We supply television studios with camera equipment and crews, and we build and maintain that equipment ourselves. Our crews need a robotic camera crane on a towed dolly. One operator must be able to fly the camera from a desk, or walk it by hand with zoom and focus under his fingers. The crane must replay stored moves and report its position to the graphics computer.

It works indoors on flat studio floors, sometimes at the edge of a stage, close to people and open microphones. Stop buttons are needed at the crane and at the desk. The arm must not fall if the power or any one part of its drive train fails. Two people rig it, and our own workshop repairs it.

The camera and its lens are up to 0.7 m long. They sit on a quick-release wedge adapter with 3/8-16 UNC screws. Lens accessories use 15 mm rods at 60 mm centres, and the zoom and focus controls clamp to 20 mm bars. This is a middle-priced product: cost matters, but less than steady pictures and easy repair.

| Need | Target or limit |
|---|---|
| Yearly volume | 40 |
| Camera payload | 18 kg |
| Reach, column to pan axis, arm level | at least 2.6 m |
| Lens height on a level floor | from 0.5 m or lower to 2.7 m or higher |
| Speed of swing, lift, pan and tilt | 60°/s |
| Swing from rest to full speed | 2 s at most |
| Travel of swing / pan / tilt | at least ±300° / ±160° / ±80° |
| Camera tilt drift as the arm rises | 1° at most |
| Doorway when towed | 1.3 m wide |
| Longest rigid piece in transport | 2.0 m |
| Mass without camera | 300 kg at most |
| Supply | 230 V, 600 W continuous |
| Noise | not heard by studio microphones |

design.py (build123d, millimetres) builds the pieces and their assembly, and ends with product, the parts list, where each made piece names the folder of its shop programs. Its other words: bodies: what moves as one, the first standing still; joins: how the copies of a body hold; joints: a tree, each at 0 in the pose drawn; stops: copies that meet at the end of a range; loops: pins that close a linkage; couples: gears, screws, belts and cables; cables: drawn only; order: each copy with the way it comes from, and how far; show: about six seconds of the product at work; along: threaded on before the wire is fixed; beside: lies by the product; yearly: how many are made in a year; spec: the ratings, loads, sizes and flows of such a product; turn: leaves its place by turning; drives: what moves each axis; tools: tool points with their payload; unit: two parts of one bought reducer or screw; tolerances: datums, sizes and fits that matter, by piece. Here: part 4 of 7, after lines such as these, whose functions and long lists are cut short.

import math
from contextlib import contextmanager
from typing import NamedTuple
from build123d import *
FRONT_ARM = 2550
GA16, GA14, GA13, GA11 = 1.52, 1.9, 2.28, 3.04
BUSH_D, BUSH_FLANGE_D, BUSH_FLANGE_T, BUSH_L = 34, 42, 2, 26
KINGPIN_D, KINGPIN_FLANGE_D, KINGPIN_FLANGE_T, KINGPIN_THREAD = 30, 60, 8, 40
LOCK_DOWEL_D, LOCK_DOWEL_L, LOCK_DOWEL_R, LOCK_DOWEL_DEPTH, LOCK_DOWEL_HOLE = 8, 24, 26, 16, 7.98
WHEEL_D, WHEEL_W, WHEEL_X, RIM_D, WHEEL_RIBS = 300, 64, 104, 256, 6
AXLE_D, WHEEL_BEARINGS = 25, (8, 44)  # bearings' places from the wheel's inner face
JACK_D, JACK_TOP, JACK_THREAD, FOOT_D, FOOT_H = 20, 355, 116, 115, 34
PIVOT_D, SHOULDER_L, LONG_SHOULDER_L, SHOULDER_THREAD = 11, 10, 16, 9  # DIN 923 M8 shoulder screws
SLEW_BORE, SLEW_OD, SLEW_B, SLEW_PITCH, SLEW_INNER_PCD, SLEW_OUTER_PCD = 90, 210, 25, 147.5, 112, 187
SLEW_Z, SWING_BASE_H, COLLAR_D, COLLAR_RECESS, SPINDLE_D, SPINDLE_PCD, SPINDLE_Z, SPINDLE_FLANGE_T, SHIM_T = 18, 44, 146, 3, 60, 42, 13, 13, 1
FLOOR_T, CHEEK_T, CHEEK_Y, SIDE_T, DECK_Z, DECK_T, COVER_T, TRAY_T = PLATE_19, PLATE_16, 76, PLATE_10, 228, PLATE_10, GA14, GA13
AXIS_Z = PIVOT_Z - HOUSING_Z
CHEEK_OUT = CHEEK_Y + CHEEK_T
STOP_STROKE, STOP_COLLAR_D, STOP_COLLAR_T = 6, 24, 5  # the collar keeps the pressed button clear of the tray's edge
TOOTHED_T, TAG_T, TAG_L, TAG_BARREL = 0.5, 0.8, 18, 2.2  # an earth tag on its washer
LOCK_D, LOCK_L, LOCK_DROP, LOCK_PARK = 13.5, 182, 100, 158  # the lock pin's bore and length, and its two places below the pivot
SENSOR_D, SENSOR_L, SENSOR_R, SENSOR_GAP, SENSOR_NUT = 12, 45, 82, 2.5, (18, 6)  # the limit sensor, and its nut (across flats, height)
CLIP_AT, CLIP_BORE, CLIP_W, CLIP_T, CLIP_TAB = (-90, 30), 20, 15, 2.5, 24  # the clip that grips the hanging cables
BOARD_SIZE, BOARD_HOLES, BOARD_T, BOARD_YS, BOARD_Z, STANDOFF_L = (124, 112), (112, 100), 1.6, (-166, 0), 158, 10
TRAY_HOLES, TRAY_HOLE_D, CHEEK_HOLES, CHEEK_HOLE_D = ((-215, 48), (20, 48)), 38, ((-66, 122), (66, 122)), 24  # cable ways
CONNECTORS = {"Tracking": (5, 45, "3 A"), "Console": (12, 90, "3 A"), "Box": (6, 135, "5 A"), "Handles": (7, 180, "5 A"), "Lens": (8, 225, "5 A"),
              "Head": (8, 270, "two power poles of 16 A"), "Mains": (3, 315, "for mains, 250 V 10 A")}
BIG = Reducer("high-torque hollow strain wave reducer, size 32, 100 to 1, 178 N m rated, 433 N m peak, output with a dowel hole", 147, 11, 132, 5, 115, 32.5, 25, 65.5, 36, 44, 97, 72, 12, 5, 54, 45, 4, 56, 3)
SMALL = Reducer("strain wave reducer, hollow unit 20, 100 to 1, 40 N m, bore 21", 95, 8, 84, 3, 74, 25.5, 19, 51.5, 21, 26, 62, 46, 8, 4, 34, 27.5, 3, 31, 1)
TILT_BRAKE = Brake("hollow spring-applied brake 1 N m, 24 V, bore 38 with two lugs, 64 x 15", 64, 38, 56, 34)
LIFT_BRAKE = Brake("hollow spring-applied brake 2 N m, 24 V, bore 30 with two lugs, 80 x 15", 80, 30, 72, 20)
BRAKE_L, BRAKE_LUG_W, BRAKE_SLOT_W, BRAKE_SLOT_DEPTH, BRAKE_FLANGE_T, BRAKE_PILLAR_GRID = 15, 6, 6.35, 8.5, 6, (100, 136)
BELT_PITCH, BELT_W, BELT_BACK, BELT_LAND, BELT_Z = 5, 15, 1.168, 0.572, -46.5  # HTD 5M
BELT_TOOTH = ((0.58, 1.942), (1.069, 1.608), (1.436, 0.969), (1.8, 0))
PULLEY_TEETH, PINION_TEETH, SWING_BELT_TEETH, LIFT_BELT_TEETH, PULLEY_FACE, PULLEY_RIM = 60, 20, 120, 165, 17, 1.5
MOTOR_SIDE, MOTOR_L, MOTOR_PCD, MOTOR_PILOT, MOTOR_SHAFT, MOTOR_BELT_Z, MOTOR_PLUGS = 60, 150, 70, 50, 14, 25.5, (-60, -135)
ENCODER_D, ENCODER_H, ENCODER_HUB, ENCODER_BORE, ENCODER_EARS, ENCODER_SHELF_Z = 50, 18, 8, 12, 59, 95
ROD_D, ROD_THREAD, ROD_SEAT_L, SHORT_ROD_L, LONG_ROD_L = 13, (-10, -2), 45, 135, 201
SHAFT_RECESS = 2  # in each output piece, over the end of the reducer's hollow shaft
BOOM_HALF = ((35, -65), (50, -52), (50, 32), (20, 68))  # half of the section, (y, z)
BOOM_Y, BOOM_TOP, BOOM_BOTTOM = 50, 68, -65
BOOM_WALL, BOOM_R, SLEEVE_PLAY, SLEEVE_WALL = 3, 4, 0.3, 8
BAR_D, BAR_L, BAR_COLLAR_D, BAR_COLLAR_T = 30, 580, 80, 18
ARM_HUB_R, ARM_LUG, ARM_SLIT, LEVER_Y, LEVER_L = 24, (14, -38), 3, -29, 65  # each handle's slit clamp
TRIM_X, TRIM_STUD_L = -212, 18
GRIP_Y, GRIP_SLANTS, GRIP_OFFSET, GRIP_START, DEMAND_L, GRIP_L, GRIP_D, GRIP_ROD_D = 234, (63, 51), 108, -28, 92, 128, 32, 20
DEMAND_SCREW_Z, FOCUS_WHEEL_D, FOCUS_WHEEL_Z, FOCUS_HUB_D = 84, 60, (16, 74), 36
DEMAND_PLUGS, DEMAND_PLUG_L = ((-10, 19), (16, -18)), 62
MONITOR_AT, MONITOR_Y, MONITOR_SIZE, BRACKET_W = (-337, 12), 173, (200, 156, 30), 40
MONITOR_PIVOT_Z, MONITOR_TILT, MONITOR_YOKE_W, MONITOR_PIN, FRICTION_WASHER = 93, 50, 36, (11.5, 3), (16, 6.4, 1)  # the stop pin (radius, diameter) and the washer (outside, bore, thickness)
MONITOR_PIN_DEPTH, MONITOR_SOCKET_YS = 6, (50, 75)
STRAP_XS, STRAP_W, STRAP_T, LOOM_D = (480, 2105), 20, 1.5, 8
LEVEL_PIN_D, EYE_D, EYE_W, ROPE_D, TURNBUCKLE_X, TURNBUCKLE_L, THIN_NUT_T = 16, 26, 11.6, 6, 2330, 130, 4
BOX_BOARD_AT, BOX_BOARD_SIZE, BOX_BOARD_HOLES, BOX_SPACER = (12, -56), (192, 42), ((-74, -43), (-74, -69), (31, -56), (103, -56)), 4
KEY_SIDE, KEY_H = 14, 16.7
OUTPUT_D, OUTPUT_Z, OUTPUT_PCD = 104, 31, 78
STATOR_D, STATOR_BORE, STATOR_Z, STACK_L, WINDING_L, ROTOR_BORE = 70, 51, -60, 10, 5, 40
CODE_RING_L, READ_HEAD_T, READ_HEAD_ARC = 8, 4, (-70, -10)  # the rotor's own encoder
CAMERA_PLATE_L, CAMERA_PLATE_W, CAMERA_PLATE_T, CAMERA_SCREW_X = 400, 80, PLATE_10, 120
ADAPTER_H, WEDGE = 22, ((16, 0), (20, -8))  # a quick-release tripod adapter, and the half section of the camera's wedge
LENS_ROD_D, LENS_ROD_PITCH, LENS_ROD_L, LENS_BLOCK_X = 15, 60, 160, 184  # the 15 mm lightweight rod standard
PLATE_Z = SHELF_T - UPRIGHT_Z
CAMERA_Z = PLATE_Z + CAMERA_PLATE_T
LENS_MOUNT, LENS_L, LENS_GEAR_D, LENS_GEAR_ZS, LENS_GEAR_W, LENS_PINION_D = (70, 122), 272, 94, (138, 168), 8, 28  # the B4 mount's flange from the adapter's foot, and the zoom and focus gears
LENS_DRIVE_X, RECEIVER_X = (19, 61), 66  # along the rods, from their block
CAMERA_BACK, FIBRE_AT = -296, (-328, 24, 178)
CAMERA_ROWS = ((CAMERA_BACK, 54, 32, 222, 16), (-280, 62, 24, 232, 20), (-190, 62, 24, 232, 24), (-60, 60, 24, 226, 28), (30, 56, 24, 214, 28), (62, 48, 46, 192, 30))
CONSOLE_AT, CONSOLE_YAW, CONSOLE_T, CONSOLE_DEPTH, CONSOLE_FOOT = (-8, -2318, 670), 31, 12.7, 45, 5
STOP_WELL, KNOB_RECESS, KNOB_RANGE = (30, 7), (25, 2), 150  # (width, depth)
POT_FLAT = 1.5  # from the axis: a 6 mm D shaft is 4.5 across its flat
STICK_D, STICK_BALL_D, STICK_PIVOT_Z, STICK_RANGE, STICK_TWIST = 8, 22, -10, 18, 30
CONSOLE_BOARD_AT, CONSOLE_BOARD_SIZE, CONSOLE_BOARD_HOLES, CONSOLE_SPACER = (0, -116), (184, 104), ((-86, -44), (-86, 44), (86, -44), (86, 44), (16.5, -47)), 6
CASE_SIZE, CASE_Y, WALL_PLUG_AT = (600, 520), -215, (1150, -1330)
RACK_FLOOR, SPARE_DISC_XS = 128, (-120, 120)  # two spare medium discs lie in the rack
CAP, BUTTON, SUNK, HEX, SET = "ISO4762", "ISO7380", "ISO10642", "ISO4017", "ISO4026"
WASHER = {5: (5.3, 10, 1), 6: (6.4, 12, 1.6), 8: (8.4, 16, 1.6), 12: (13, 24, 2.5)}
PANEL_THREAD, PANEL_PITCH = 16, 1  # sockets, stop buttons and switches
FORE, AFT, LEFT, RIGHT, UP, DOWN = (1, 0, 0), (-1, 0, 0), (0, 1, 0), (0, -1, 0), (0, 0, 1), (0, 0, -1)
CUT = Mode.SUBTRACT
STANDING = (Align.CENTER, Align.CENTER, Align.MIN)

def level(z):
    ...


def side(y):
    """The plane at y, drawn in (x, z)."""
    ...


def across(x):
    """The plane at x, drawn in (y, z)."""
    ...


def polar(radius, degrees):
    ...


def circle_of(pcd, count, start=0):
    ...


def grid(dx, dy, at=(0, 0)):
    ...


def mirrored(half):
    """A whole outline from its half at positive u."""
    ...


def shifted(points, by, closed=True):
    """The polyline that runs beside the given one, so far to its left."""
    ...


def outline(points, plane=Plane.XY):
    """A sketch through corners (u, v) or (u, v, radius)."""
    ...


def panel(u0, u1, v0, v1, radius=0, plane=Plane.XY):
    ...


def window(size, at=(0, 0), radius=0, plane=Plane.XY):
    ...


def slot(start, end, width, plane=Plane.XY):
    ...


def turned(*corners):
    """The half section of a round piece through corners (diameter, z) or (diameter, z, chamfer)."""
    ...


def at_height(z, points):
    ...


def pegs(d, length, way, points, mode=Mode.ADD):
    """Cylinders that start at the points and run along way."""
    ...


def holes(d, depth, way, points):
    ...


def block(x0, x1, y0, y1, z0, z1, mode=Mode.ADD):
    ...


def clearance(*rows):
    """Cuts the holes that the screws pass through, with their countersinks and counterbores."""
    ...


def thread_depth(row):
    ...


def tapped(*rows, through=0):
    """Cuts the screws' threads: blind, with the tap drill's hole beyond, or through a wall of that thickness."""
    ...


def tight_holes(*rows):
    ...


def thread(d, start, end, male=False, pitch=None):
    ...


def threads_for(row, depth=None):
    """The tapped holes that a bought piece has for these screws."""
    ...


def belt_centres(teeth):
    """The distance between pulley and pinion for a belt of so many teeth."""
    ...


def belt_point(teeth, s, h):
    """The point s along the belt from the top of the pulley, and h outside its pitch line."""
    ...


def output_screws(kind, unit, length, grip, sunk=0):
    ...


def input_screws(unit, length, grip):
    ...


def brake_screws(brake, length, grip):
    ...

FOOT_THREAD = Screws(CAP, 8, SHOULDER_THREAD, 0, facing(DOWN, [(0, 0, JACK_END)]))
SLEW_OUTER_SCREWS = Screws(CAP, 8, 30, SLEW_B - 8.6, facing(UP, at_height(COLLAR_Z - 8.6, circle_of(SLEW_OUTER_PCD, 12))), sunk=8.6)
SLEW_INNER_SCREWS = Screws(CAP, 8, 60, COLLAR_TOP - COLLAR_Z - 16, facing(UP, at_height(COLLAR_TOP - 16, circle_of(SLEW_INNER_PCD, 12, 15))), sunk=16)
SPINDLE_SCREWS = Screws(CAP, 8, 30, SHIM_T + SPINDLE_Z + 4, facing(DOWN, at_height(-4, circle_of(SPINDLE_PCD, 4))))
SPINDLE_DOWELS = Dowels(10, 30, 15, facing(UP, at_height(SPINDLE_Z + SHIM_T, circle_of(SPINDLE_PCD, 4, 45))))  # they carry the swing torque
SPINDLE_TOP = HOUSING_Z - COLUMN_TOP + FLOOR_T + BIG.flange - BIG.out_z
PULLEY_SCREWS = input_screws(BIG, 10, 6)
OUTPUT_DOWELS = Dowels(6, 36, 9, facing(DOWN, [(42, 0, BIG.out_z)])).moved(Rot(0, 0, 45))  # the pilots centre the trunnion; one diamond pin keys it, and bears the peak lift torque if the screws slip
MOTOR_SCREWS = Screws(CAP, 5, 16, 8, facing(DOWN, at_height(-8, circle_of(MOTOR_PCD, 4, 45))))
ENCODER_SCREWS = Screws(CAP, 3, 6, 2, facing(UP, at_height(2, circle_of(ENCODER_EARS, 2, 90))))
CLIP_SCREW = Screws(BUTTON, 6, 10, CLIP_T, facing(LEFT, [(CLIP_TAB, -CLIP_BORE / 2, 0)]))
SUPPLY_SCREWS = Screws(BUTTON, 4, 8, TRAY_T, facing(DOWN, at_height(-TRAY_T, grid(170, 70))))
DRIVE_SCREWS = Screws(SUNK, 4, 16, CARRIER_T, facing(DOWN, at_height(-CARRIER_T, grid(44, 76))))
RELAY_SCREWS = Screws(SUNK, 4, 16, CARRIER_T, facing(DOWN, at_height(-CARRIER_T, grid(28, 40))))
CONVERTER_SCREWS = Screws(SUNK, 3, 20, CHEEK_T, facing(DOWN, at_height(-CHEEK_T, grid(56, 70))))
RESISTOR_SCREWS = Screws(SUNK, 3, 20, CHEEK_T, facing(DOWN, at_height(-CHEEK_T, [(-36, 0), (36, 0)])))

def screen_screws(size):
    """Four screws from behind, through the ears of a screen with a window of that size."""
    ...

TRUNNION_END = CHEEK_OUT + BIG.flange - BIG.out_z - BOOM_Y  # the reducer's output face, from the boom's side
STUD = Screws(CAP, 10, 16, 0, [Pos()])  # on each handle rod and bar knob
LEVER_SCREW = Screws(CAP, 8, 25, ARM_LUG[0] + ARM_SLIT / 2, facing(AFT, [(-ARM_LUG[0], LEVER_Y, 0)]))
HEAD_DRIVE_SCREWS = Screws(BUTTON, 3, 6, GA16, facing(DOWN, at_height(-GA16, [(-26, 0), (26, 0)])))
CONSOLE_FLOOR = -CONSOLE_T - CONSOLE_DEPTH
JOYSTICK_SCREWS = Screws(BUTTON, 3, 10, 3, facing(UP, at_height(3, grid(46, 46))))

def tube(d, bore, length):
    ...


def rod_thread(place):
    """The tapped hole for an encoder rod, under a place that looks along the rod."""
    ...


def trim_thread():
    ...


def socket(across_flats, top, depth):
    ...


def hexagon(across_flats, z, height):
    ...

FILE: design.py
def make_friction_washer():
    return tube(*FRICTION_WASHER)


def make_clamping_lever():
    with BuildPart() as lever:
        revolve(turned((0, -LEVER_SCREW.length), (8, -LEVER_SCREW.length, 0.8), (8, 0), (13.5, 0), (13.5, 6.5), (18.5, 6.5), (17, 32, 2), (0, 32)), Axis.Z)
        extrude(outline([(0, 16), (0, 30), (-LEVER_L, 44, 3), (-LEVER_L, 36, 3)], side(-4.5)), 9, LEFT)
    return lever.part


def make_inch_screw(d, length):
    with BuildPart() as screw:
        revolve(turned((0, -length), (d, -length, 0.1 * d), (d, 0), (2.2 * d, 0), (2.2 * d, 0.6 * d, 0.1 * d), (0, 0.6 * d)), Axis.Z)
        socket(0.5 * d, 0.6 * d, 0.4 * d)
    return screw.part


def make_standoff(length):
    return tube(4.2, 3, length)


def make_board_spacer(length):
    return tube(6, 3.2, length)


def make_console_post():
    with BuildPart() as post:
        hexagon(7, 0, CONSOLE_DEPTH)
        holes(4, 12, UP, [(0, 0, 0), (0, 0, CONSOLE_DEPTH - 12)])
    return post.part


def make_inner_ring(bore, outside, width):
    return tube(bore + 0.32 * (outside - bore), bore, width)


def make_outer_ring(bore, outside, width):
    """The outer ring with its balls and seals."""
    inner, rim = bore + 0.32 * (outside - bore) + 0.2, outside - 0.3 * (outside - bore)
    with BuildPart() as ring:
        revolve(turned((inner, 0.3), (rim, 0.3), (rim, 0), (outside, 0, 0.3), (outside, width, 0.3), (rim, width), (rim, width - 0.3), (inner, width - 0.3)), Axis.Z)
    return ring.part


def make_kingpin_bush():
    with BuildPart() as bush:
        revolve(turned((KINGPIN_D + 0.02, BUSH_FLANGE_T, 0.5), (BUSH_FLANGE_D, BUSH_FLANGE_T), (BUSH_FLANGE_D, 0), (BUSH_D + 0.06, 0), (BUSH_D + 0.06, BUSH_FLANGE_T - BUSH_L, 0.5), (KINGPIN_D + 0.02, BUSH_FLANGE_T - BUSH_L)), Axis.Z)
    return bush.part


def make_wheel_centre():
    first, second = WHEEL_BEARINGS
    low, high, web = 3, WHEEL_W - 3, (WHEEL_W / 2 - 4, WHEEL_W / 2 + 4)
    with BuildPart() as centre:
        revolve(turned((41, first + 12), (46.95, first + 12), (46.95, low, 0.5), (78, low, 2), (82, web[0]), (RIM_D - 30, web[0]), (RIM_D - 24, low), (RIM_D, low), (RIM_D, high), (RIM_D - 24, high), (RIM_D - 30, web[1]), (82, web[1]), (78, high, 2), (46.95, high, 0.5), (46.95, second), (41, second)), Axis.Z)
        rib = outline([(36, low + 3), (RIM_D / 2 - 12, web[0] - 10), (RIM_D / 2 - 12, web[1] + 10), (36, high - 3)], side(-3))
        for k in range(WHEEL_RIBS):
            extrude(Rot(0, 0, 360 * k / WHEEL_RIBS) * rib, 6, (*polar(1, 90 + 360 * k / WHEEL_RIBS), 0))
    return centre.part


def make_tyre():
    with BuildPart() as tyre:
        revolve(outline([(RIM_D / 2, 1), (WHEEL_D / 2, 0, 14), (WHEEL_D / 2, WHEEL_W, 14), (RIM_D / 2, WHEEL_W - 1)], Plane.XZ), Axis.Z)
    return tyre.part


def make_grip(d, bar, length):
    """A closed rubber grip, 3% under its bar; it is pushed on until z = 0."""
    bore = 0.97 * bar
    with BuildPart() as grip:
        revolve(outline([(bore / 2, -length), (d / 2, -length, 1), (d / 2, 4, 3), (0, 4), (0, 0), (bore / 2, 0)], Plane.XZ), Axis.Z)
    return grip.part


def make_slew_outer_ring():
    p, h, c = SLEW_PITCH / 2, 7, SLEW_B / 2
    with BuildPart() as ring:
        revolve(outline([(p + 0.25, 0), (SLEW_OD / 2 - 1, 0), (SLEW_OD / 2, 1), (SLEW_OD / 2, SLEW_B), (p + 0.25, SLEW_B), (p + 0.25, c + h), (p + 0.25 + h, c), (p + 0.25, c - h)], Plane.XZ), Axis.Z)
        clearance(SLEW_OUTER_SCREWS.moved(Pos(0, 0, -SLEW_Z)))
    return ring.part


def make_slew_inner_ring():
    p, h, c = SLEW_PITCH / 2, 7, SLEW_B / 2
    with BuildPart() as ring:
        revolve(outline([(SLEW_BORE / 2, 0), (p - 0.25, 0), (p - 0.25, c - h), (p, c - h), (p + h, c), (p, c + h), (p - 0.25, c + h), (p - 0.25, SLEW_B), (SLEW_BORE / 2, SLEW_B)], Plane.XZ), Axis.Z)
        tapped(SLEW_INNER_SCREWS.moved(Pos(0, 0, -SLEW_Z)), through=SLEW_B)
    return ring.part


def make_reducer_housing(unit):
    with BuildPart() as case:
        revolve(turned((unit.shaft + 0.9, -unit.depth), (unit.body, -unit.depth, 0.8), (unit.body, 0), (unit.od, 0), (unit.od, unit.flange), (unit.body, unit.flange), (unit.body, unit.out_z - unit.rise, 0.8), (unit.out_d + 0.9, unit.out_z - unit.rise), (unit.out_d + 0.9, 2), (unit.shaft + 0.9, 2)), Axis.Z)
        holes(unit.screw + 0.5, unit.flange, UP, at_height(0, circle_of(unit.pcd, 12)))
    return case.part


def make_reducer_output(unit):
    with BuildPart() as disc:
        revolve(turned((unit.shaft + 0.9, 2.3), (unit.out_d, 2.3, 0.5), (unit.out_d, unit.out_z, 0.5), (unit.recess, unit.out_z), (unit.recess, unit.out_z - unit.rise), (unit.shaft + 0.9, unit.out_z - unit.rise)), Axis.Z)
        holes(unit.out_screw, 1.5 * unit.out_screw, DOWN, at_height(unit.out_z, circle_of(unit.out_pcd, unit.out_count)))
        if unit is BIG:
            tight_holes(OUTPUT_DOWELS)
    return disc.part


def make_reducer_input(unit):
    with BuildPart() as shaft:
        revolve(turned((unit.bore, unit.in_z), (unit.in_d, unit.in_z), (unit.in_d, -unit.depth - 0.4), (unit.shaft, -unit.depth - 0.4), (unit.shaft, unit.out_z + 1, 0.5), (unit.bore, unit.out_z + 1)), Axis.Z)
        holes(unit.in_screw, 4.5, UP, at_height(unit.in_z, circle_of(unit.in_pcd, 6)))
    return shaft.part


def toothed_rim(teeth, z):
    """An HTD 5M pulley's teeth between two flanges, about height z, with a groove on x."""
    r = teeth * BELT_PITCH / (2 * math.pi) - BELT_LAND
    groove = mirrored([(0.5, r - 2.16), (1.1, r - 1.8), (1.5, r - 1.1), (1.85, math.sqrt(r * r - 1.85**2))])
    with BuildSketch(level(z - PULLEY_FACE / 2)) as rim:
        Polygon(*(Vector(v, u).rotate(Axis.Z, 360 * k / teeth) for k in range(teeth) for u, v in sorted(groove)), align=None)
    extrude(rim.sketch, PULLEY_FACE, UP)
    pegs(2 * r + 5, PULLEY_RIM, UP, [(0, 0, z + PULLEY_FACE / 2), (0, 0, z - PULLEY_FACE / 2 - PULLEY_RIM)])


def make_pulley():
    with BuildPart() as pulley:
        toothed_rim(PULLEY_TEETH, BELT_Z)
        holes(BIG.in_d + 0.03, 10, UP, [(0, 0, BIG.in_z)])
        holes(62, 20, DOWN, [(0, 0, BIG.in_z - PULLEY_SCREWS.grip)])
        holes(BIG.bore, 20, DOWN, [(0, 0, BIG.in_z)])
        clearance(PULLEY_SCREWS)
    return pulley.part


def make_pinion():
    with BuildPart() as pinion:
        toothed_rim(PINION_TEETH, MOTOR_BELT_Z)
        pegs(26, 8, UP, [(0, 0, MOTOR_BELT_Z - 18)])
        holes(MOTOR_SHAFT + 0.02, 40, UP, [(0, 0, 0)])
        block(0, 9.3, -2.51, 2.51, 0, 40, CUT)
        holes(4, 13, LEFT, [(0, 0, MOTOR_BELT_Z - 14)])
    return pinion.part


def make_belt(teeth):
    half = [(u, -BELT_LAND - depth) for u, depth in BELT_TOOTH]
    inside = [belt_point(teeth, (k + 0.5) * BELT_PITCH + u, h) for k in range(teeth) for u, h in [(-u, h) for u, h in half[::-1]] + half]
    r1, r2 = (n * BELT_PITCH / (2 * math.pi) + BELT_BACK for n in (PULLEY_TEETH, PINION_TEETH))
    with BuildPart() as belt:
        with BuildSketch(level(BELT_Z - BELT_W / 2)):
            centres = belt_centres(teeth)
            top = belt_point(teeth, 0, BELT_BACK)
            end = (centres + top[0] * r2 / r1, top[1] * r2 / r1)
            with BuildLine():
                Line(top, end)
                ThreePointArc(end, (centres + r2, 0), (end[0], -end[1]))
                Line((end[0], -end[1]), (top[0], -top[1]))
                ThreePointArc((top[0], -top[1]), (-r1, 0), top)
            make_face()
            Polygon(*inside[::-1], align=None, mode=CUT)
        extrude(amount=BELT_W, dir=UP)
    return belt.part


def make_servo_motor():
    with BuildPart() as motor:
        extrude(window((MOTOR_SIDE, MOTOR_SIDE), radius=4), MOTOR_L, DOWN)
        for x, y in grid(MOTOR_SIDE - 2, MOTOR_SIDE - 2):  # flutes over the flange screws
            extrude(window((19, 19), (x, y), 4.5, level(-8)), MOTOR_L, DOWN, mode=CUT)
        pegs(MOTOR_PILOT, 3, UP, [(0, 0, 0)])
        for z in MOTOR_PLUGS:  # power with brake, and encoder
            block(-9, 9, MOTOR_SIDE / 2, MOTOR_SIDE / 2 + 11, z - 11, z + 11)
        holes(MOTOR_SHAFT + 0.2, 43, DOWN, [(0, 0, 3)])
        clearance(MOTOR_SCREWS)
    return motor.part

def make_servo_shaft():
    with BuildPart() as shaft:
        revolve(turned((0, -39.8), (MOTOR_SHAFT, -39.8), (MOTOR_SHAFT, 30, 0.8), (0, 30)), Axis.Z)
        block(0, 9, -2.5, 2.5, 8, 28)  # 5 x 5 x 20 key
    return shaft.part


def make_encoder():
    """It rides on its rod; two thin leaves only keep it from turning."""
    r = ENCODER_D / 2
    with BuildPart() as encoder:
        pegs(ENCODER_D, ENCODER_H - 1.5, UP, [(0, 0, 1.5)])
        for s in (-1, 1):
            leaf = [(r - 1, 14), (r + 1.4, 14), (r + 1.4, 2), (r + 9, 2), (r + 9, 0), (r + 1, 0), (r + 1, 13.6), (r - 1, 13.6)]
            extrude(outline([(s * y, z) for y, z in leaf], across(-4.5)), 9, FORE)
        block(0, r + 4, -5, 5, 5, 14)
        holes(22.2, ENCODER_H, UP, [(0, 0, 0)])
        clearance(ENCODER_SCREWS)
    return encoder.part


def make_encoder_hub():
    with BuildPart() as hub:
        pegs(22, ENCODER_H + ENCODER_HUB - 1, UP, [(0, 0, 1)])
        holes(ENCODER_BORE, ENCODER_H + ENCODER_HUB, UP, [(0, 0, 0)])
        holes(3, 11, FORE, [(0, 0, ENCODER_H + ENCODER_HUB / 2)])
    return hub.part


def make_stator_stack():
    with BuildPart() as stack:
        add(tube(STATOR_D, STATOR_BORE, STACK_L))
        with PolarLocations(STATOR_BORE / 2, 18):
            Box(2.4, 1.2, STACK_L, align=STANDING, mode=CUT)
    return stack.part


def make_stator_winding():
    with BuildPart() as winding:
        revolve(turned((53, 0), (66, 0), (66, WINDING_L, 1.5), (53, WINDING_L, 1.5)), Axis.Z)
    return winding.part


def make_motor_rotor():
    return tube(STATOR_BORE - 1.2, ROTOR_BORE, STACK_L + 2)


def make_code_ring():
    return tube(STATOR_BORE - 1.2, ROTOR_BORE, CODE_RING_L)


def make_read_head():
    start, end = READ_HEAD_ARC
    with BuildPart() as head:
        revolve(Rot(0, 0, start) * turned((STATOR_BORE, 0), (STATOR_D, 0), (STATOR_D, READ_HEAD_T), (STATOR_BORE, READ_HEAD_T)), Axis.Z, end - start)
    return head.part


def make_brake_body(brake):
    throat, room = brake.bore + 7, brake.d - 5.6
    with BuildPart() as body:
        revolve(turned((brake.bore + 3, 0), (brake.d, 0), (brake.d, BRAKE_L, 0.5), (throat, BRAKE_L), (throat, 12.2), (room, 12.2), (room, 8.8), (throat, 8.8), (throat, 3), (brake.bore + 3, 3)), Axis.Z)
        holes(3, 6.5, UP, [place.position for place in brake_screws(brake, 0, 0).places])
    return body.part


def make_brake_disc(brake):
    hub, rim, half = brake.bore + 6, brake.d - 6, BRAKE_LUG_W / 2
    with BuildPart() as disc:
        revolve(turned((brake.bore, 4), (hub, 4), (hub, 9), (rim, 9), (rim, 12), (hub, 12), (hub, BRAKE_L), (brake.bore, BRAKE_L)), Axis.Z)
        for s in (-1, 1):
            block(s * brake.hub_bore / 2, s * (brake.bore / 2 + 1), -half, half, 7, 12)
    return disc.part


def make_limit_sensor():
    with BuildPart() as sensor:
        revolve(turned((0, 0), (SENSOR_D, 0, 0.6), (SENSOR_D, SENSOR_L - 8), (10, SENSOR_L - 8), (10, SENSOR_L, 1), (0, SENSOR_L)), Axis.Z)
    return sensor.part


def make_module(size, row):
    """A cased electrical unit that stands on z = 0 and is screwed on from below."""
    with BuildPart() as case:
        extrude(window(size[:2], radius=2), size[2], UP)
        chamfer(case.faces().sort_by(Axis.Z)[-1].edges(), 1)
        for k in range(1, int(size[0] // 8)):  # cooling ribs
            x = 8 * k - 4 * int(size[0] // 8)
            block(x - 1.5, x + 1.5, 10 - size[1] / 2, size[1] / 2 - 10, size[2] - 2, size[2], CUT)
        with Locations(*(place * Pos(0, 0, -row.grip) * Rot(180, 0, 0) for place in row.places)):
            Cylinder(row.d / 2, thread_depth(row), align=STANDING, mode=CUT)
    return case.part


def make_screen(size, rise):
    """A display module behind a panel at z = 0; its glass rises into the window."""
    row = screen_screws(size)
    with BuildPart() as screen:
        extrude(window((size[0] + 26, size[1] + 2), radius=2), 2, DOWN)
        extrude(window((size[0] + 4, size[1] + 2), radius=2), 8, DOWN)
        extrude(window((size[0] - 0.6, size[1] - 0.6), radius=4), rise, UP)
        clearance(row)
    return screen.part


def connector_keys(kind, play, mode):
    """The wide master key, and the narrow one that codes the connector."""
    for angle, width in ((0, 3), (CONNECTORS[kind][1], 1.5)):
        with Locations(Rot(0, 0, angle)):
            block(5 + play, 7.5, play - width / 2, width / 2 - play, 5 + play, 12, mode)


def make_socket(kind):
    with BuildPart() as body:
        revolve(turned((0, -18), (12, -18), (12, -12), (PANEL_THREAD, -12, 0.6), (PANEL_THREAD, 0), (14, 0), (14, 12, 0.5), (0, 12)), Axis.Z)
        hexagon(19, 0, 3)
        connector_keys(kind, 0, CUT)
    return body.part


def make_plug(kind):
    with BuildPart() as plug:
        revolve(turned((14, 4), (20, 4, 1), (20, 20, 1), (17, 20), (17, 38), (11, 50), (0, 50), (0, 12), (14, 12)), Axis.Z)
        connector_keys(kind, 0.1, Mode.ADD)
    return plug.part


def make_stop_button():
    with BuildPart() as body:
        revolve(turned((0, -30), (14, -30), (14, -14), (PANEL_THREAD, -14, 0.6), (PANEL_THREAD, 0), (21, 0), (21, 5, 1), (11.1, 5), (11.1, 3), (13.1, 3), (13.1, -STOP_STROKE), (0, -STOP_STROKE)), Axis.Z)
    return body.part


def make_stop_button_head(d):
    z = 5 + STOP_STROKE
    with BuildPart() as head:
        revolve(outline([(0, 1), (6.5, 1), (6.5, 3), (5.5, 3), (5.5, z), (d / 2 - 3, z), (d / 2, z + 3, 2), (d / 2, z + 10, 4), (0, z + 11)], Plane.XZ), Axis.Z)
    return head.part


def make_small_stop_head():
    z = 5 + STOP_STROKE
    with BuildPart() as head:
        revolve(outline([(0, 1), (6.5, 1), (6.5, 3), (5.5, 3), (5.5, z), (10, z), (11.5, z + 4), (11.5, z + 8.5, 1.5), (8.5, z + 8.5), (7.5, z + 7.7), (0, z + 7.7)], Plane.XZ), Axis.Z)
    return head.part


def make_mains_switch():
    with BuildPart() as switch:
        extrude(window((25, 33), radius=1.5), 2, UP)
        extrude(outline([(-13, 2), (13, 2), (13, 4), (0, 4.5), (-13, 8)], across(-9)), 18, FORE)
        extrude(window((22, 30)), 26, DOWN)
        block(-4, 4, -15.6, 15.6, -GA14 - 0.1, -GA14 - 3)  # catches
    return switch.part


def make_console_switch():
    with BuildPart() as switch:
        revolve(turned((0, -26), (14, -26), (14, -12), (PANEL_THREAD, -12, 0.6), (PANEL_THREAD, 0), (0, 0)), Axis.Z)
        extrude(window((18, 20), radius=1.5), 3.5, UP)
    return switch.part


def make_key():
    with BuildPart() as key:
        block(-6, 6, -6, 6, 0, 7)
        extrude(window((KEY_SIDE, KEY_SIDE), radius=2.6, plane=level(7)), KEY_H - 7, UP)
        chamfer(key.faces().sort_by(Axis.Z)[-1].edges(), 1)
    return key.part


def make_round_key():
    with BuildPart() as key:
        revolve(turned((0, 0), (12, 0), (12, KEY_H, 1.5), (0, KEY_H)), Axis.Z)
    return key.part


def make_lamp():
    with BuildPart() as lamp:
        revolve(outline([(0, 0), (2.9, 0), (2.9, 1), (2.5, 1), (2.5, 8.6, 2.4), (0, 8.6)], Plane.XZ), Axis.Z)
        block(-1.5, 1.5, -0.25, 0.25, -4, 0)
    return lamp.part


def stop_lug(at, r0, r1):
    """One of the two lugs that end a potentiometer's turn."""
    half = (180 - KNOB_RANGE) / 2
    extrude(outline([polar(r0, at - half), polar(r1, at - half), polar(r1, at + half), polar(r0, at + half)], level(-6)), 3, UP)


def make_potentiometer():
    with BuildPart() as pot:
        revolve(turned((0, -10), (17, -10), (17, 0), (8, 0), (8, 9), (6.06, 9), (6.06, -2), (14, -2), (14, -8), (0, -8)), Axis.Z)
        stop_lug(270, 5, 8)
    return pot.part


def make_potentiometer_shaft():
    with BuildPart() as shaft:
        revolve(turned((0, -7.95), (8, -7.95), (8, -2.05), (6, -2.05), (6, 19, 0.5), (0, 19)), Axis.Z)
        stop_lug(90, 3, 6.5)
        block(-3, 3, POT_FLAT, 3, 10, 19, CUT)
    return shaft.part


def make_knob():
    with BuildPart() as knob:
        revolve(turned((6, 0), (18, 0), (18, 1.5), (15, 3), (14, 10, 1), (0, 10), (0, 7.7), (6, 7.7)), Axis.Z)
        block(-3, 3, POT_FLAT, 3.5, 0, 8)
        holes(3, 6.5, DOWN, at_height(10, circle_of(16, 10)))  # flutes
    return knob.part


def make_dial_encoder():
    with BuildPart() as encoder:
        block(-6, 6, -6, 6, 0, 5.5)
        pegs(7, 13, UP, [(0, 0, 0)])
        holes(6.06, 13, UP, [(0, 0, 2)])
    return encoder.part


def make_dial_shaft():
    with BuildPart() as shaft:
        revolve(turned((0, 2.05), (6, 2.05), (6, 27.7, 0.5), (0, 27.7)), Axis.Z)
    return shaft.part


def make_joystick():
    """The stick's ball lies in it, under a conical gate that ends the deflection."""
    gate = [STICK_D / 2 / math.cos(math.radians(STICK_RANGE)) + z * math.tan(math.radians(STICK_RANGE)) for z in (0, 3 - STICK_PIVOT_Z)]
    with BuildPart() as base:
        pegs(60, 3, UP, [(0, 0, 0)])
        for place in JOYSTICK_SCREWS.places:
            extrude(slot((0, 0), tuple(place.position)[:2], 11), 3, UP)
        pegs(42, 30, DOWN, [(0, 0, 0)])
        with Locations((0, 0, STICK_PIVOT_Z)):
            Sphere(STICK_BALL_D / 2 + 0.1, mode=CUT)
            Cone(*gate, 3 - STICK_PIVOT_Z, align=STANDING, mode=CUT)
        clearance(JOYSTICK_SCREWS)
    return base.part


def make_joystick_boot():
    """A rubber bellows that comes with the joystick and follows its stick."""
    with BuildPart() as boot:
        revolve(outline([(28, 3), (28, 10, 3), (23, 11), (23, 18, 3), (18, 19), (18, 25, 3), (12, 27), (9, 35.5), (STICK_D / 2, 35.5), (STICK_D / 2, 34),
                         (8, 34), (11, 25.8), (16.5, 23.5), (16.5, 17.8), (21.5, 16.4), (21.5, 9.8), (26.5, 8.4), (26.5, 3)], Plane.XZ), Axis.Z)
    return boot.part


def make_joystick_handle():
    with BuildPart() as handle:
        revolve(outline([(0, STICK_PIVOT_Z), (STICK_D / 2, STICK_PIVOT_Z), (STICK_D / 2, 36), (13, 36), (18.5, 42, 5), (18.5, 62), (16.5, 76, 2), (12, 76), (11.5, 78), (8, 78), (7.5, 79.5), (0, 79.5)], Plane.XZ), Axis.Z)
        with Locations((0, 0, STICK_PIVOT_Z)):
            Sphere(STICK_BALL_D / 2)
    return handle.part


def make_rubber_foot():
    with BuildPart() as foot:
        revolve(turned((0, 0), (20, 0), (18, -CONSOLE_FOOT, 1), (0, -CONSOLE_FOOT)), Axis.Z)
    return foot.part


def eye_end():
    """A swaged eye about the origin, with its pin along y and its shank along x."""
    pegs(EYE_D, EYE_W, LEFT, [(0, -EYE_W / 2, 0)])
    pegs(11, 50, FORE, [(10, 0, 0)])


def make_levelling_rope():
    with BuildPart() as rope:
        eye_end()
        pegs(ROPE_D, TURNBUCKLE_X - 60, FORE, [(50, 0, 0)])
        pegs(11, 60, FORE, [(TURNBUCKLE_X - 100, 0, 0)])
        pegs(8, 90, FORE, [(TURNBUCKLE_X - 50, 0, 0)])
        holes(LEVEL_PIN_D + 0.08, EYE_W, LEFT, [(0, -EYE_W / 2, 0)])
    return rope.part


def make_turnbuckle():
    with BuildPart() as body:
        pegs(16, TURNBUCKLE_L, FORE, [(0, 0, 0)])
        holes(8, TURNBUCKLE_L, FORE, [(0, 0, 0)])
        extrude(slot((22, 0), (TURNBUCKLE_L - 22, 0), 9, side(-8)), 16, LEFT, mode=CUT)
    return body.part


def make_eye_bolt():
    with BuildPart() as bolt:
        eye_end()
        pegs(8, FRONT_ARM - TURNBUCKLE_X - TURNBUCKLE_L - 10, FORE, [(50, 0, 0)])
        holes(LEVEL_PIN_D + 0.08, EYE_W, LEFT, [(0, -EYE_W / 2, 0)])
    return bolt.part


def make_cable_strap():
    inside = mirrored([*BOOM_HALF[:3], (BOOM_HALF[3][0] + 2, BOOM_TOP + LOOM_D + 0.5)])
    with BuildPart() as strap:
        extrude(outline([(*p, BOOM_R + STRAP_T) for p in shifted(inside, -STRAP_T)], across(-STRAP_W / 2)), STRAP_W, FORE)
        extrude(outline([(*p, BOOM_R) for p in inside], across(-STRAP_W / 2)), STRAP_W, FORE, mode=CUT)
    return strap.part


def make_cable_clip():
    with BuildPart() as clip:
        pegs(CLIP_BORE + 2 * CLIP_T, CLIP_W, UP, [(0, 0, -CLIP_W / 2)])
        block(0, CLIP_TAB + 8, -CLIP_BORE / 2 - CLIP_T, -CLIP_BORE / 2, -CLIP_W / 2, CLIP_W / 2)
        holes(CLIP_BORE, CLIP_W, UP, [(0, 0, -CLIP_W / 2)])
        clearance(CLIP_SCREW)
    return clip.part


def make_spindle_shim():
    """Peeled until the reducer's bearing takes none of the swing bearing's load"""
    with BuildPart() as shim:
        pegs(SPINDLE_D, SHIM_T, UP, [(0, 0, SPINDLE_Z)])
        holes(20, SHIM_T, UP, [(0, 0, SPINDLE_Z)])
        clearance(SPINDLE_SCREWS)
        holes(SPINDLE_DOWELS.d + 0.5, SHIM_T, DOWN, [place.position for place in SPINDLE_DOWELS.places])
    return shim.part


def make_grommet():
    bore, flange, lip = TRAY_HOLE_D - 4, TRAY_HOLE_D + 3.5, 1.2
    with BuildPart() as grommet:
        revolve(turned((bore, -lip), (flange, -lip), (flange, 0), (TRAY_HOLE_D, 0), (TRAY_HOLE_D, TRAY_T), (flange, TRAY_T), (flange, TRAY_T + lip), (bore, TRAY_T + lip)), Axis.Z)
    return grommet.part


def make_earth_stud():
    with BuildPart() as stud:
        revolve(turned((0, 0), (4, 0), (4, 12, 0.4), (0, 12)), Axis.Z)
    return stud.part


def make_toothed_washer():
    return tube(8, 4.3, TOOTHED_T)


def make_earth_tag():
    with BuildPart() as tag:
        pegs(8, TAG_T, UP, [(0, 0, 0)])
        block(0, 9, -2, 2, 0, TAG_T)
        pegs(2 * TAG_BARREL, TAG_L - 7, FORE, [(7, 0, TAG_BARREL)])
        holes(4.3, TAG_T, UP, [(0, 0, 0)])
    return tag.part


def make_wall_plug():
    with BuildPart() as plug:
        revolve(turned((0, 0), (12, 0), (14, 22), (30, 34), (36, 44), (36, 62, 1), (0, 62)), Axis.Z)
        pegs(4.8, 19, UP, [(0, y, 62) for y in (-9.5, 9.5)])
    return plug.part


def demand_bore_and_plug(plug_at):
    """The bore for the pan bar with its set screw, and the plug and sleeve from which the lead leaves."""
    for d, start, end in ((12, 0, 4), (15, 4, 20), (13, 20, 38), (9, 38, DEMAND_PLUG_L)):
        pegs(d, end - start, DOWN, [(*plug_at, -start)])
    holes(GRIP_ROD_D + 0.1, DEMAND_L, UP, [(0, 0, 0)])
    holes(5, 30, AFT, [(0, 0, DEMAND_SCREW_Z)])


def make_zoom_demand():
    with BuildPart() as demand:
        extrude(outline([(26, 0), (26, 62), (18, 76), (-20, 76), (-30, 62), (-30, 0)], side(-28)), 56, LEFT)
        chamfer(demand.edges(), 2.5)
        revolve(turned((0, 70), (38, 70), (38, DEMAND_L, 1.5), (0, DEMAND_L)), Axis.Z)
        extrude(panel(-14, 10, 8, 64, 5, side(28)), 2, RIGHT, mode=CUT)
        extrude(outline([(24, 12), (38, 12, 3), (31, 36, 20), (38, 60, 3), (24, 60)], across(-11)), 18, FORE)
        pegs(7, 6, AFT, [(-30, 0, 50)])
        pegs(14, 10, AFT, [(-35, 0, 50)])  # zoom speed
        pegs(10, 3, RIGHT, [(-4, -28, z) for z in (22, 46)])  # record and return keys
        demand_bore_and_plug(DEMAND_PLUGS[1])
    return demand.part


def make_focus_demand():
    low, high = FOCUS_WHEEL_Z
    with BuildPart() as demand:
        revolve(turned((0, 0), (FOCUS_WHEEL_D, 0, 1), (FOCUS_WHEEL_D, low, 1), (FOCUS_HUB_D, low), (FOCUS_HUB_D, high), (46, high), (38, high + 4), (38, DEMAND_L, 1.5), (0, DEMAND_L)), Axis.Z)
        demand_bore_and_plug(DEMAND_PLUGS[0])
    return demand.part


def make_focus_wheel():
    low, high = FOCUS_WHEEL_Z[0] + 0.2, FOCUS_WHEEL_Z[1] - 0.2
    with BuildPart() as wheel:
        revolve(turned((FOCUS_HUB_D + 0.1, low), (FOCUS_WHEEL_D, low, 1), (FOCUS_WHEEL_D, high, 4), (FOCUS_HUB_D + 0.1, high)), Axis.Z)
        holes(6, high - low - 14, DOWN, at_height(high, circle_of(FOCUS_WHEEL_D + 3.5, 18)))  # flutes
    return wheel.part


def make_monitor():
    """Its origin lies on the tilt axis."""
    (w, h, t), (radius, pin) = MONITOR_SIZE, MONITOR_PIN
    with BuildPart() as monitor:
        extrude(window((w, h), radius=5, plane=across(-t / 2)), t, FORE)
        extrude(panel(10 - w / 2, w / 2 - 10, 36 - h / 2, h / 2 - 10, 1, across(-t / 2)), 3, FORE, mode=CUT)
        pegs(9, 1.5, AFT, [(-t / 2, y, 17 - h / 2) for y in range(-70, 71, 20)])  # keys
        pegs(11, 12, FORE, [(t / 2, y, 0) for y in MONITOR_SOCKET_YS])  # power and video sockets
        for s in (-1, 1):
            holes(6, 10, (0, -s, 0), [(0, s * w / 2, 0)])
            holes(pin, MONITOR_PIN_DEPTH, (0, -s, 0), [(0, s * w / 2, -radius)])
    return monitor.part


def make_monitor_glass():
    w, h, t = MONITOR_SIZE
    with BuildPart() as glass:
        extrude(panel(11.2 - w / 2, w / 2 - 11.2, 37.2 - h / 2, h / 2 - 11.2, 1, across(2 - t / 2)), 1, FORE)
    return glass.part


def make_tripod_adapter():
    with BuildPart() as adapter:
        extrude(outline([(-150, 0), (140, 0), (140, ADAPTER_H), (-272, ADAPTER_H), (-272, 10, 3), (-170, 10)], side(-38)), 76, LEFT)
        extrude(outline(mirrored([(u + 0.1, ADAPTER_H + v) for u, v in WEDGE]), across(-30)), 62, FORE, mode=CUT)
        extrude(panel(31, 104, -26, 26, 4, level(ADAPTER_H)), -WEDGE[1][1], DOWN, mode=CUT)  # the wedge is set down here, and slides back
        for s in (-1, 1):
            extrude(slot((-130, 11), (0, 11), 8, side(s * 38)), 2, (0, -s, 0), mode=CUT)
        block(20, 44, 38, 50, 6, 16)  # the release lever
        holes(9.53, 13, UP, [(x, 0, 0) for x in (-CAMERA_SCREW_X, CAMERA_SCREW_X)])
    return adapter.part


def make_camera():
    """A shoulder camera: arched underneath, with domed side covers, a carrying handle and its connectors at the back."""
    mount_x, mount_z = LENS_MOUNT
    with BuildPart() as camera:
        loft([panel(-half, half, z0, z1, r, across(x)) for x, half, z0, z1, r in CAMERA_ROWS], ruled=True)
        for x0, x1 in ((-272, -205), (-30, 30)):  # feet
            block(x0, x1, -32, 32, ADAPTER_H, 30)
        extrude(outline(mirrored([(u, ADAPTER_H + v) for u, v in WEDGE]), across(-30)), 60, FORE)
        pegs(200, 140, LEFT, [(-116, -70, -32)], CUT)  # the shoulder's arch
        for s in (-1, 1):
            loft([panel(-228 + inset, -22 - inset, 92 + inset, 206 - inset, 30 - inset / 2, side(s * y)) for y, inset in ((52, 0), (68, 4), (75, 14), (78, 30))], ruled=True)
            extrude(outline([(-274, 48, 6), (-204, 48, 6), (-186, 82, 6), (-238, 86, 6), (-244, 130, 6), (-274, 130, 6)], side(s * 55)), 11, (0, s, 0))  # service flap
            for z in range(150, 201, 10):  # vents
                extrude(slot((-272, z), (-242, z), 4, side(s * 59)), 5, (0, s, 0), mode=CUT)
            pegs(20, 16, (0, s, 0), [(8, s * 50, z) for z in (96, 160)])  # filter and menu dials
        extrude(outline([(-196, 226), (-136, 328, 20), (56, 322, 10), (56, 298, 6), (26, 298, 6), (30, 206), (2, 206), (-2, 300, 10), (-124, 304, 10), (-166, 226)], side(-14)), 28, LEFT)  # carrying handle
        extrude(panel(-120, -40, -22, 22, 6, level(220)), 22, UP)  # the shoe for a studio viewfinder
        pegs(24, 110, LEFT, [(38, -40, 262)])  # the viewfinder's slide
        pegs(84, 14, AFT, [(mount_x, 0, mount_z)])
        holes(42, 8, AFT, [(mount_x, 0, mount_z)])  # B4 lens mount
        x, y, z = FIBRE_AT
        extrude(outline([(CAMERA_BACK + 4, z - 24), (CAMERA_BACK - 12, z), (x - 16, z, 3), (x - 16, z + 28, 12), (CAMERA_BACK + 4, z + 42)], side(y - 22)), 44, LEFT)  # the fibre socket's swivel
        pegs(20, 62, DOWN, [FIBRE_AT])
        extrude(panel(-42, 42, 44, 108, 6, across(CAMERA_BACK)), 8, AFT)  # connector panel
        pegs(20, 20, AFT, [(CAMERA_BACK, y, 62) for y in (-26, 0, 26)])
        pegs(11, 22, AFT, [(CAMERA_BACK, y, 92) for y in (-30, -10, 10, 30)])
        pegs(13, 12, AFT, [(CAMERA_BACK, -26, z) for z in (136, 164, 192)])
    return camera.part


def make_lens():
    (zoom, focus), gear, hood = LENS_GEAR_ZS, LENS_GEAR_D, 204
    with BuildPart() as lens:
        revolve(turned((0, -8), (42, -8), (42, 0), (64, 0), (64, 22), (76, 22, 2), (76, 44), (72, 44), (72, 50), (84, 50, 2), (84, 76, 2), (78, 76), (78, 84), (88, 84, 2), (88, zoom), (gear, zoom), (gear, zoom + LENS_GEAR_W), (84, zoom + LENS_GEAR_W),
                       (84, focus), (gear, focus), (gear, focus + LENS_GEAR_W), (90, focus + LENS_GEAR_W), (90, hood), (0, hood)), Axis.Z)
        loft([window(size, radius=r, plane=level(z)) for size, r, z in (((98, 100), 44, hood), ((120, 144), 24, hood + 26), ((126, 152), 20, LENS_L))], ruled=True)
        loft([window(size, radius=r, plane=level(z)) for size, r, z in (((104, 128), 22, hood + 24), ((119, 145), 17, LENS_L))], ruled=True, mode=CUT)
        holes(80, 20, DOWN, [(0, 0, hood + 24)])  # down to the front glass
    return lens.part


def make_lens_drive():
    (x0, x1), lens_z = LENS_DRIVE_X, CAMERA_Z + LENS_MOUNT[1] - PLATE_Z + 17
    y, z = polar((LENS_GEAR_D + LENS_PINION_D) / 2 + 0.2, 215)
    with BuildPart() as unit:
        extrude(outline([(44, -13, 6), (44, 13, 6), (-22, 13, 8), (-38, 62, 10), (y - 4, lens_z + z + 6, 4), (-88, lens_z + z + 6, 16), (-88, 40, 16), (-44, 8, 10), (-44, -13, 6)], across(x0)), x1 - x0, FORE)
        pegs(LENS_PINION_D, LENS_GEAR_W, FORE, [(LENS_MOUNT[0] + at - LENS_BLOCK_X, y, lens_z + z) for at in LENS_GEAR_ZS])
        pegs(26, 62, AFT, [(x0, -72, 71), (x0, -56, 46)])  # the two motors
        holes(LENS_ROD_D + 0.1, x1 - x0, FORE, [(x0, s * LENS_ROD_PITCH / 2, 0) for s in (-1, 1)])
        holes(5, 14, LEFT, [((x0 + x1) / 2, LENS_ROD_PITCH / 2, 0)])
    return unit.part


def make_lens_receiver():
    with BuildPart() as unit:
        extrude(panel(-44, 44, -52, 12, 6, across(0)), 56, FORE)
        holes(LENS_ROD_D + 0.1, 56, FORE, [(0, y, 0) for y in (-LENS_ROD_PITCH / 2, LENS_ROD_PITCH / 2)])
        holes(5, 14, RIGHT, [(28, -LENS_ROD_PITCH / 2, 0)])
    return unit.part


def make_flight_case():
    w, d = CASE_SIZE
    top = CONSOLE_AT[2] + CONSOLE_FLOOR - COVER_T - CONSOLE_FOOT
    with BuildPart() as case:
        extrude(window(CASE_SIZE, radius=8, plane=level(100)), top - 100, UP)
        block(-w / 2 + 28, w / 2 - 28, -d / 2, d / 2 - 10, RACK_FLOOR, top - 28, CUT)  # the open rack
        for s in (-1, 1):
            block(s * w / 2, s * (w / 2 - 2), 30 - d / 2, d / 2 - 30, 130, top - 30, CUT)
        for x, y in grid(w - 110, d - 110):  # castors
            pegs(76, 28, LEFT, [(x, y - 14, 38)])
            block(x - 26, x + 26, y - 19, y + 19, 34, 100)
    return case.part


# ---------------------------------------------------------------- pieces

BLACK, ANODISED, BRIGHT, ZINC = "#131417 paint", "#1b1c20 anodised aluminium", "aluminium", "zinc steel"
STEEL, ALU, SHEET, PROFILE = "mild steel S235", "aluminium 6061-T6", "aluminium 5052-H32", "aluminium 6063-T6"
pieces = {}


def made(material, finish, *names):
    for name in names:
        pieces[name] = {"folder": name.lower().replace(" ", "_"), "material": material, "finish": finish}


def bought(name, sold_as, material=None, finish=None, grams=None, **more):
    pieces[name] = {"bought": sold_as, **{k: v for k, v in dict(material=material, finish=finish, grams=grams).items() if v}, **more}


def planned(name, *threads):
    pieces[name]["threads"] = list(threads)


def along_z(d, z0, z1, male=False, pitch=None):
    return thread(d, (0, 0, z0), (0, 0, z1), male, pitch)


made(STEEL, BLACK, "Base plate", "Front arm", "Rear arm", "Kingpin boss", "Knuckle top", "Knuckle bottom", "Steering arm", "Knuckle web", "Stub axle", "Cross bar spacer", "Clevis", "Column", "Column flange", "Column gusset", "Flange gusset")
made("structural steel S355", BLACK, "Cross bar", "Tie bar", "Drawbar", "Monitor bracket")
made(STEEL, ZINC, "Bolt sleeve", "Cross bolt sleeve", "Bearing spacer", "Tip inner spacer", "Tip outer spacer")
made("steel C45", ZINC, "Kingpin", "Jack screw", "Idle trunnion", "Tip shaft", "Rotor hub", "Brake hub", "Peak pin", "Nose pin")
made("steel C45", "blackened steel", "Weight bar", "Handle rod")
made("alloy steel 42CrMo4", "blackened steel", "Lock pin")  # from quenched and tempered bar
made("aluminium 7075-T6", BRIGHT, "Swing spindle")
made("stainless steel 304", "stainless steel", "Tow handle", "Tow handle tee")
made("stainless steel 303", "stainless steel", "Short encoder rod", "Long encoder rod", "Centring ring", "Trim peg")
made(ALU, BRIGHT, "Jack foot", "Motor plate", "Brake plate", "Drive carrier", "Cleat bar", "Long pillar", "Short pillar", "Joint ring", "Tip plate", "Tail plate", "Dial", "Lens rod")
made(ALU, ANODISED, "Wheel cap", "Swing base", "Swing collar", "Housing floor", "Right cheek", "Left cheek", "Side plate", "Deck", "Stop rib", "Roof", "Bay wall", "Bay ledge", "Cleat post", "Display bezel", "Stop button plate", "Stop collar", "Socket plate", "Round cover", "Bearing cap",
     "Saddle plate", "Driven trunnion", "Bar collar", "Lock collar", "Bar knob", "Handle arm", "Rod block", "Box rod", "Box barrel", "Control box shell", "Top rail", "Rail clamp", "Peak bar", "Nose spacer", "Tip shaft cap", "Loom arm",
     "Right nose plate", "Left nose plate", "Nose beam", "Output flange", "Joint hub", "Motor can", "Motor cap", "Rear yoke side", "Front yoke side", "Cradle upright", "Cradle shelf", "Cradle rib", "Camera plate", "Lens rod block", "Console end")
made(ALU, "#4a4e5c paint", "Console top")
made(SHEET, BLACK, "Dust ring", "Encoder shelf", "Front cover", "Rear cover", "Electronics tray", "Bulge cover", "Switch plate", "Joint cap", "Boom end plate", "Name plate", "Control box back", "Monitor yoke", "Nose hood", "Outer yoke cover", "Inner yoke cover", "Console tray")
made(PROFILE, ANODISED, "Rear tube", "Centre tube", "Front tube")
made(PROFILE, BRIGHT, "Rear sleeve", "Core sleeve", "Front sleeve")
made("cast iron", BLACK, "Large weight", "Medium weight", "Trim weight")
made("rubber", "black rubber", "Palm pad", "Stop pad", "Jack sole")
made("FR4", "green", "Control board", "Power board", "Lens board", "Box key board", "Console board")

planned("Kingpin", along_z(JACK_D, -KINGPIN_FLANGE_T, KINGPIN_THREAD - KINGPIN_FLANGE_T))
planned("Jack screw", along_z(JACK_D, FOOT_H, FOOT_H + JACK_THREAD, True), *threads_for(FOOT_THREAD))
planned("Swing spindle", *threads_for(rod_thread(Pos(0, 0, SPINDLE_TOP - SHAFT_RECESS))))
planned("Driven trunnion", *threads_for(rod_thread(Pos(0, 0, TRUNNION_END - SHAFT_RECESS))))
planned("Output flange", along_z(8, SMALL.out_z + SHAFT_RECESS, OUTPUT_Z))
planned("Short encoder rod", along_z(8, *ROD_THREAD, True))
planned("Long encoder rod", along_z(8, *ROD_THREAD, True))
planned("Lock pin", along_z(16, -CHEEK_T, -4, True))
planned("Left cheek", *(thread(16, (0, CHEEK_Y, AXIS_Z - drop), (0, CHEEK_OUT, AXIS_Z - drop)) for drop in (LOCK_DROP, LOCK_PARK)))
planned("Trim peg", along_z(8, -TRIM_STUD_L, -2, True))
planned("Core sleeve", *threads_for(trim_thread(), SLEEVE_WALL))
planned("Handle rod", along_z(STUD.d, -STUD.length, -3, True))
planned("Bar knob", along_z(STUD.d, -STUD.length, -3, True))
planned("Weight bar", *(along_z(STUD.d, s * BAR_L / 2, s * (BAR_L / 2 - thread_depth(STUD))) for s in (-1, 1)))
planned("Handle arm", thread(10, (GRIP_START, GRIP_OFFSET, 0), (GRIP_START - 18, GRIP_OFFSET, 0)))

WHEEL, SLEW = "wheel 300 x 64, solid rubber on a ribbed nylon centre, for 6005 bearings, 400 kg", "bolted crossed roller bearing 90 x 210 x 25, static 76.8 kN"
SERVO = "brushless servo motor 48 V 400 W, 1.27 N m, 3000 rpm, 60 mm flange, with 24 V spring-applied brake and 23-bit multi-turn encoder"
ENCODER = "absolute hollow-shaft encoder 50 mm with its own bearings and a flexible stator coupling, bore 12, 23 bit, BiSS-C"
TORQUE_MOTOR = "frameless servo motor kit 48 V, stator 70 x 10, rotor bore 40, 0.75 N m rated, 2.1 N m peak, 7.2 A"
RING_ENCODER = "absolute magnetic ring encoder for commutation, bore 40, 17 bit, BiSS-C, 5 V"
JOURNAL_BEARING = "sealed ball bearing 6910-2RS, 50 x 72 x 12"
STOP, JOYSTICK, MONITOR = "emergency stop button 16 mm, 23 mm head, twist release, 2 NC", "three-axis Hall joystick with boot, 5 V", "9 inch SDI field monitor 12 V 10 W, with brass inserts for a yoke"
PANEL = along_z(PANEL_THREAD, -12, 0, True, PANEL_PITCH)
bought("Wheel centre", WHEEL, "PA6", "#565c70 plastic", 1100)
bought("Tyre", WHEEL, "rubber", "#2a2c32 rubber", 1350)
for ring in ("inner", "outer"):
    bought(f"Wheel bearing {ring} ring", "BEARING 6005")
    bought(f"Tip bearing {ring} ring", "BEARING 6004")
    bought(f"Trunnion bearing {ring} ring", JOURNAL_BEARING, "bearing steel", "steel", 45 if ring == "inner" else 85)
bought("Kingpin bush", "flanged composite bush 30 x 34 x 26", "steel backed PTFE", "bronze", 48)
bought("Lock dowel", f"hardened dowel pin {LOCK_DOWEL_D} m6 x {LOCK_DOWEL_L}, DIN 6325", "bearing steel", "ground steel", 9.4)
for name, length, grams in (("Shoulder screw", SHOULDER_L, 16), ("Long shoulder screw", LONG_SHOULDER_L, 21)):
    bought(name, f"slotted shoulder screw M8, shoulder 11 x {length}, DIN 923", "steel", ZINC, grams, threads=[along_z(8, -SHOULDER_THREAD, 0, True)])
bought("Thrust washer", "composite thrust washer 12 x 24 x 1.5", "steel backed PTFE", "bronze", 4)
bought("Tee grip", "closed rubber grip for 25 mm tube, 114 long", "rubber", "#2a2c32 rubber", 25)
bought("Hand grip", "closed rubber grip for 20 mm bar, 32 x 128", "rubber", "black rubber", 70)
bought("Swing bearing outer ring", SLEW, "bearing steel", "ground steel", 2700)
bought("Swing bearing inner ring", SLEW, "bearing steel", "ground steel", 2200, threads=threads_for(SLEW_INNER_SCREWS.moved(Pos(0, 0, -SLEW_Z)), SLEW_B))

for label, unit, grams in (("Boom", BIG, (3060, 900, 400)), ("Head", SMALL, (938, 276, 120))):
    bought(f"{label} reducer housing", unit.name, "alloy steel", "blackened steel", grams[0])
    bought(f"{label} reducer output", unit.name, "bearing steel", "bright steel", grams[1], threads=threads_for(output_screws(CAP, unit, 0, 0), 1.5 * unit.out_screw))
    bought(f"{label} reducer input", unit.name, "alloy steel", "bright steel", grams[2], threads=threads_for(input_screws(unit, 0, 0), 4.5))
bought("Pulley", "flange-mounted timing pulley HTD 5M, 60 teeth, 15 mm belt, bore 36", "aluminium", BRIGHT, 250)
bought("Pinion", "timing pulley HTD 5M, 20 teeth, 15 mm belt, bore 14, keyway", "aluminium", BRIGHT, 36, threads=[thread(4, (0, 7, MOTOR_BELT_Z - 14), (0, 13, MOTOR_BELT_Z - 14))])
for label, teeth in (("Swing", SWING_BELT_TEETH), ("Lift", LIFT_BELT_TEETH)):
    bought(f"{label} belt", f"timing belt round-tooth 5 mm, 15 wide, endless, {teeth * BELT_PITCH} long, {teeth} teeth", "rubber", "black rubber", teeth / 4, flexible=True)
bought("Servo motor", SERVO, "aluminium", "#202226 paint", 1660)
bought("Servo shaft", SERVO, "steel", "bright steel", 90)
bought("Encoder", ENCODER, "aluminium", "#2b4f8f plastic", 70)
bought("Encoder hub", ENCODER, "stainless steel", "steel", 45, threads=[thread(3, (6, 0, ENCODER_H + ENCODER_HUB / 2), (11, 0, ENCODER_H + ENCODER_HUB / 2))])
bought("Stator stack", TORQUE_MOTOR, "laminated silicon steel", "steel", 89)
bought("Stator winding", TORQUE_MOTOR, "copper, potted", "copper", 53)
bought("Motor rotor", TORQUE_MOTOR, "steel ring with neodymium magnets", "nickel", 72)
bought("Code ring", RING_ENCODER, "stainless steel with a magnetic band", "black steel", 35)
bought("Read head", RING_ENCODER, "potted circuit board", "green plastic", 3)
for label, brake, grams in (("Brake", TILT_BRAKE, (150, 45)), ("Lift brake", LIFT_BRAKE, (330, 85))):
    bought(f"{label} body", brake.name, "steel", ZINC, grams[0], threads=threads_for(brake_screws(brake, 0, 0), 6.5))
    bought(f"{label} disc", brake.name, "steel hub with linings", "black steel", grams[1])
bought("Limit sensor", "inductive proximity switch M12 x 1, flush, range 4 mm on all metals, 24 V, PNP", "brass", "nickel", 25, threads=[along_z(SENSOR_D, 0, SENSOR_L - 8, True, 1)])
bought("Sensor nut", "ISO4035 M12x1")
bought("Power supply", "fanless power supply 230 V to 48 V 600 W, 12.5 A, twice that for 5 s, 220 x 100 x 40", "aluminium", BRIGHT, 1300, threads=threads_for(SUPPLY_SCREWS))
bought("Boom drive", "servo drive 48 V, 12 A, 30 A peak, CAN, quick stop and limit inputs, safe torque off, brake output, 66 x 124 x 26", "aluminium", "#30343c paint", 300, threads=threads_for(DRIVE_SCREWS))
bought("Head drive", "servo drive 48 V, 8 A, 20 A peak, CAN, safe torque off, brake output, 70 x 46 x 18", "aluminium", "#30343c paint", 70, threads=threads_for(HEAD_DRIVE_SCREWS))
bought("Safety relay", "two-channel safety relay 24 V with monitored reset, one instant contact and two delayed 1.5 s, 45 x 80 x 40", "PA6", "yellow plastic", 160, threads=threads_for(RELAY_SCREWS))
bought("Converter", "DC converter 48 V (18 to 75) to 24 V 3 A and 12 V 8 A, 70 x 90 x 24", "aluminium", BRIGHT, 260, threads=threads_for(CONVERTER_SCREWS))
bought("Braking resistor", "aluminium-housed braking resistor 3.9 ohm 100 W, ten times that for 2 s, with thermal fuse, 90 x 42 x 14", "aluminium", "gold", 70, threads=threads_for(RESISTOR_SCREWS))
bought("Status display", "5 inch display module 5 V 2 W, serial", "glass", "#a9c4cf plastic", 130)
bought("Box screen", "6.5 inch display module 5 V 3 W, serial", "glass", "#1d2c4a plastic", 210)
bought("Console screen", "7 inch touch display module 5 V 3 W, serial", "glass", "#9db2dc plastic", 240)
for label, (poles, key, rating) in CONNECTORS.items():
    sold_as = f"{poles}-pole circular connector M16, {rating}, coded at {key} degrees"
    bought(f"{label} socket", sold_as + ", panel socket", "brass", "nickel", 22, threads=[PANEL, along_z(14, 4, 12, True, 1)])
    bought(f"{label} plug", sold_as + ", cable plug", "PA6", "#d9a441 plastic" if label in ("Mains", "Console") else "black plastic", 35, threads=[along_z(14, 4, 12, False, 1)])
bought("Panel nut", "panel nut M16 x 1", "brass", "nickel", 3, threads=[along_z(PANEL_THREAD, 0, 3, False, PANEL_PITCH)])
bought("Stop button", STOP, "PA6", "#b9bcc4 plastic", 16, threads=[PANEL])
bought("Stop button head", STOP, "PA6", "#e0323c plastic", 7)
bought("Large stop button", STOP.replace("23", "38"), "PA6", "#b9bcc4 plastic", 16, threads=[PANEL])
bought("Large stop button head", STOP.replace("23", "38"), "PA6", "#e0323c plastic", 12)
bought("Mains switch", "lit rocker switch with thermal breaker, 2 poles, 250 V 6 A", "PA6", "#e0323c plastic", 20)
bought("Console switch", "square latching push switch 16 mm, 24 V 3 A", "PA6", "#23252c plastic", 9, threads=[PANEL])
bought("Lit key", "key switch 14 mm, lit green, for circuit boards", "PC", "#dfe6f2 plastic", 3)
bought("Dark key", "round key switch 12 mm for circuit boards", "PA6", "black plastic", 2)
bought("Lamp", "LED 5", finish="green")
POTENTIOMETER = "potentiometer 10 k linear, 17 mm, 300 degrees, M8 bush, 6 mm D shaft"
bought("Potentiometer", POTENTIOMETER, "steel", ZINC, 6, threads=[along_z(8, 0, 9, True, 0.75)])
bought("Potentiometer shaft", POTENTIOMETER, "aluminium", BRIGHT, 2.5)
bought("Knob", "push-on skirted knob 18 x 10 for a 6 mm D shaft", "ABS", "black plastic", 2)
for name, grams in (("Dial encoder", 4), ("Dial shaft", 2)):
    bought(name, "rotary encoder 12 mm with push switch and knurled 6 mm shaft", "steel", ZINC, grams)
bought("Joystick", JOYSTICK, "PA6", "#1c1e26 plastic", 98)
bought("Joystick boot", JOYSTICK, "rubber", "#1c1e26 rubber", 12, flexible=True)
bought("Joystick handle", JOYSTICK, "PA6", "#14151b plastic", 45)
bought("Rubber foot", f"FOOT 20x{CONSOLE_FOOT}")
bought("Console post", "hexagon standoff M4 x 45", "brass", "nickel", 13, threads=[along_z(4, 0, 12), along_z(4, CONSOLE_DEPTH - 12, CONSOLE_DEPTH)])
for length in (BOX_SPACER, CONSOLE_SPACER):
    bought(f"Board spacer {length}", f"spacer sleeve M3 x {length}", "PA6", "white plastic", 0.1)
for length in (8, STANDOFF_L):
    bought(f"Standoff M3x{length}", f"STANDOFF M3x{length}")
for d in WASHER:
    bought(f"Washer M{d}", f"ISO7089 M{d}")
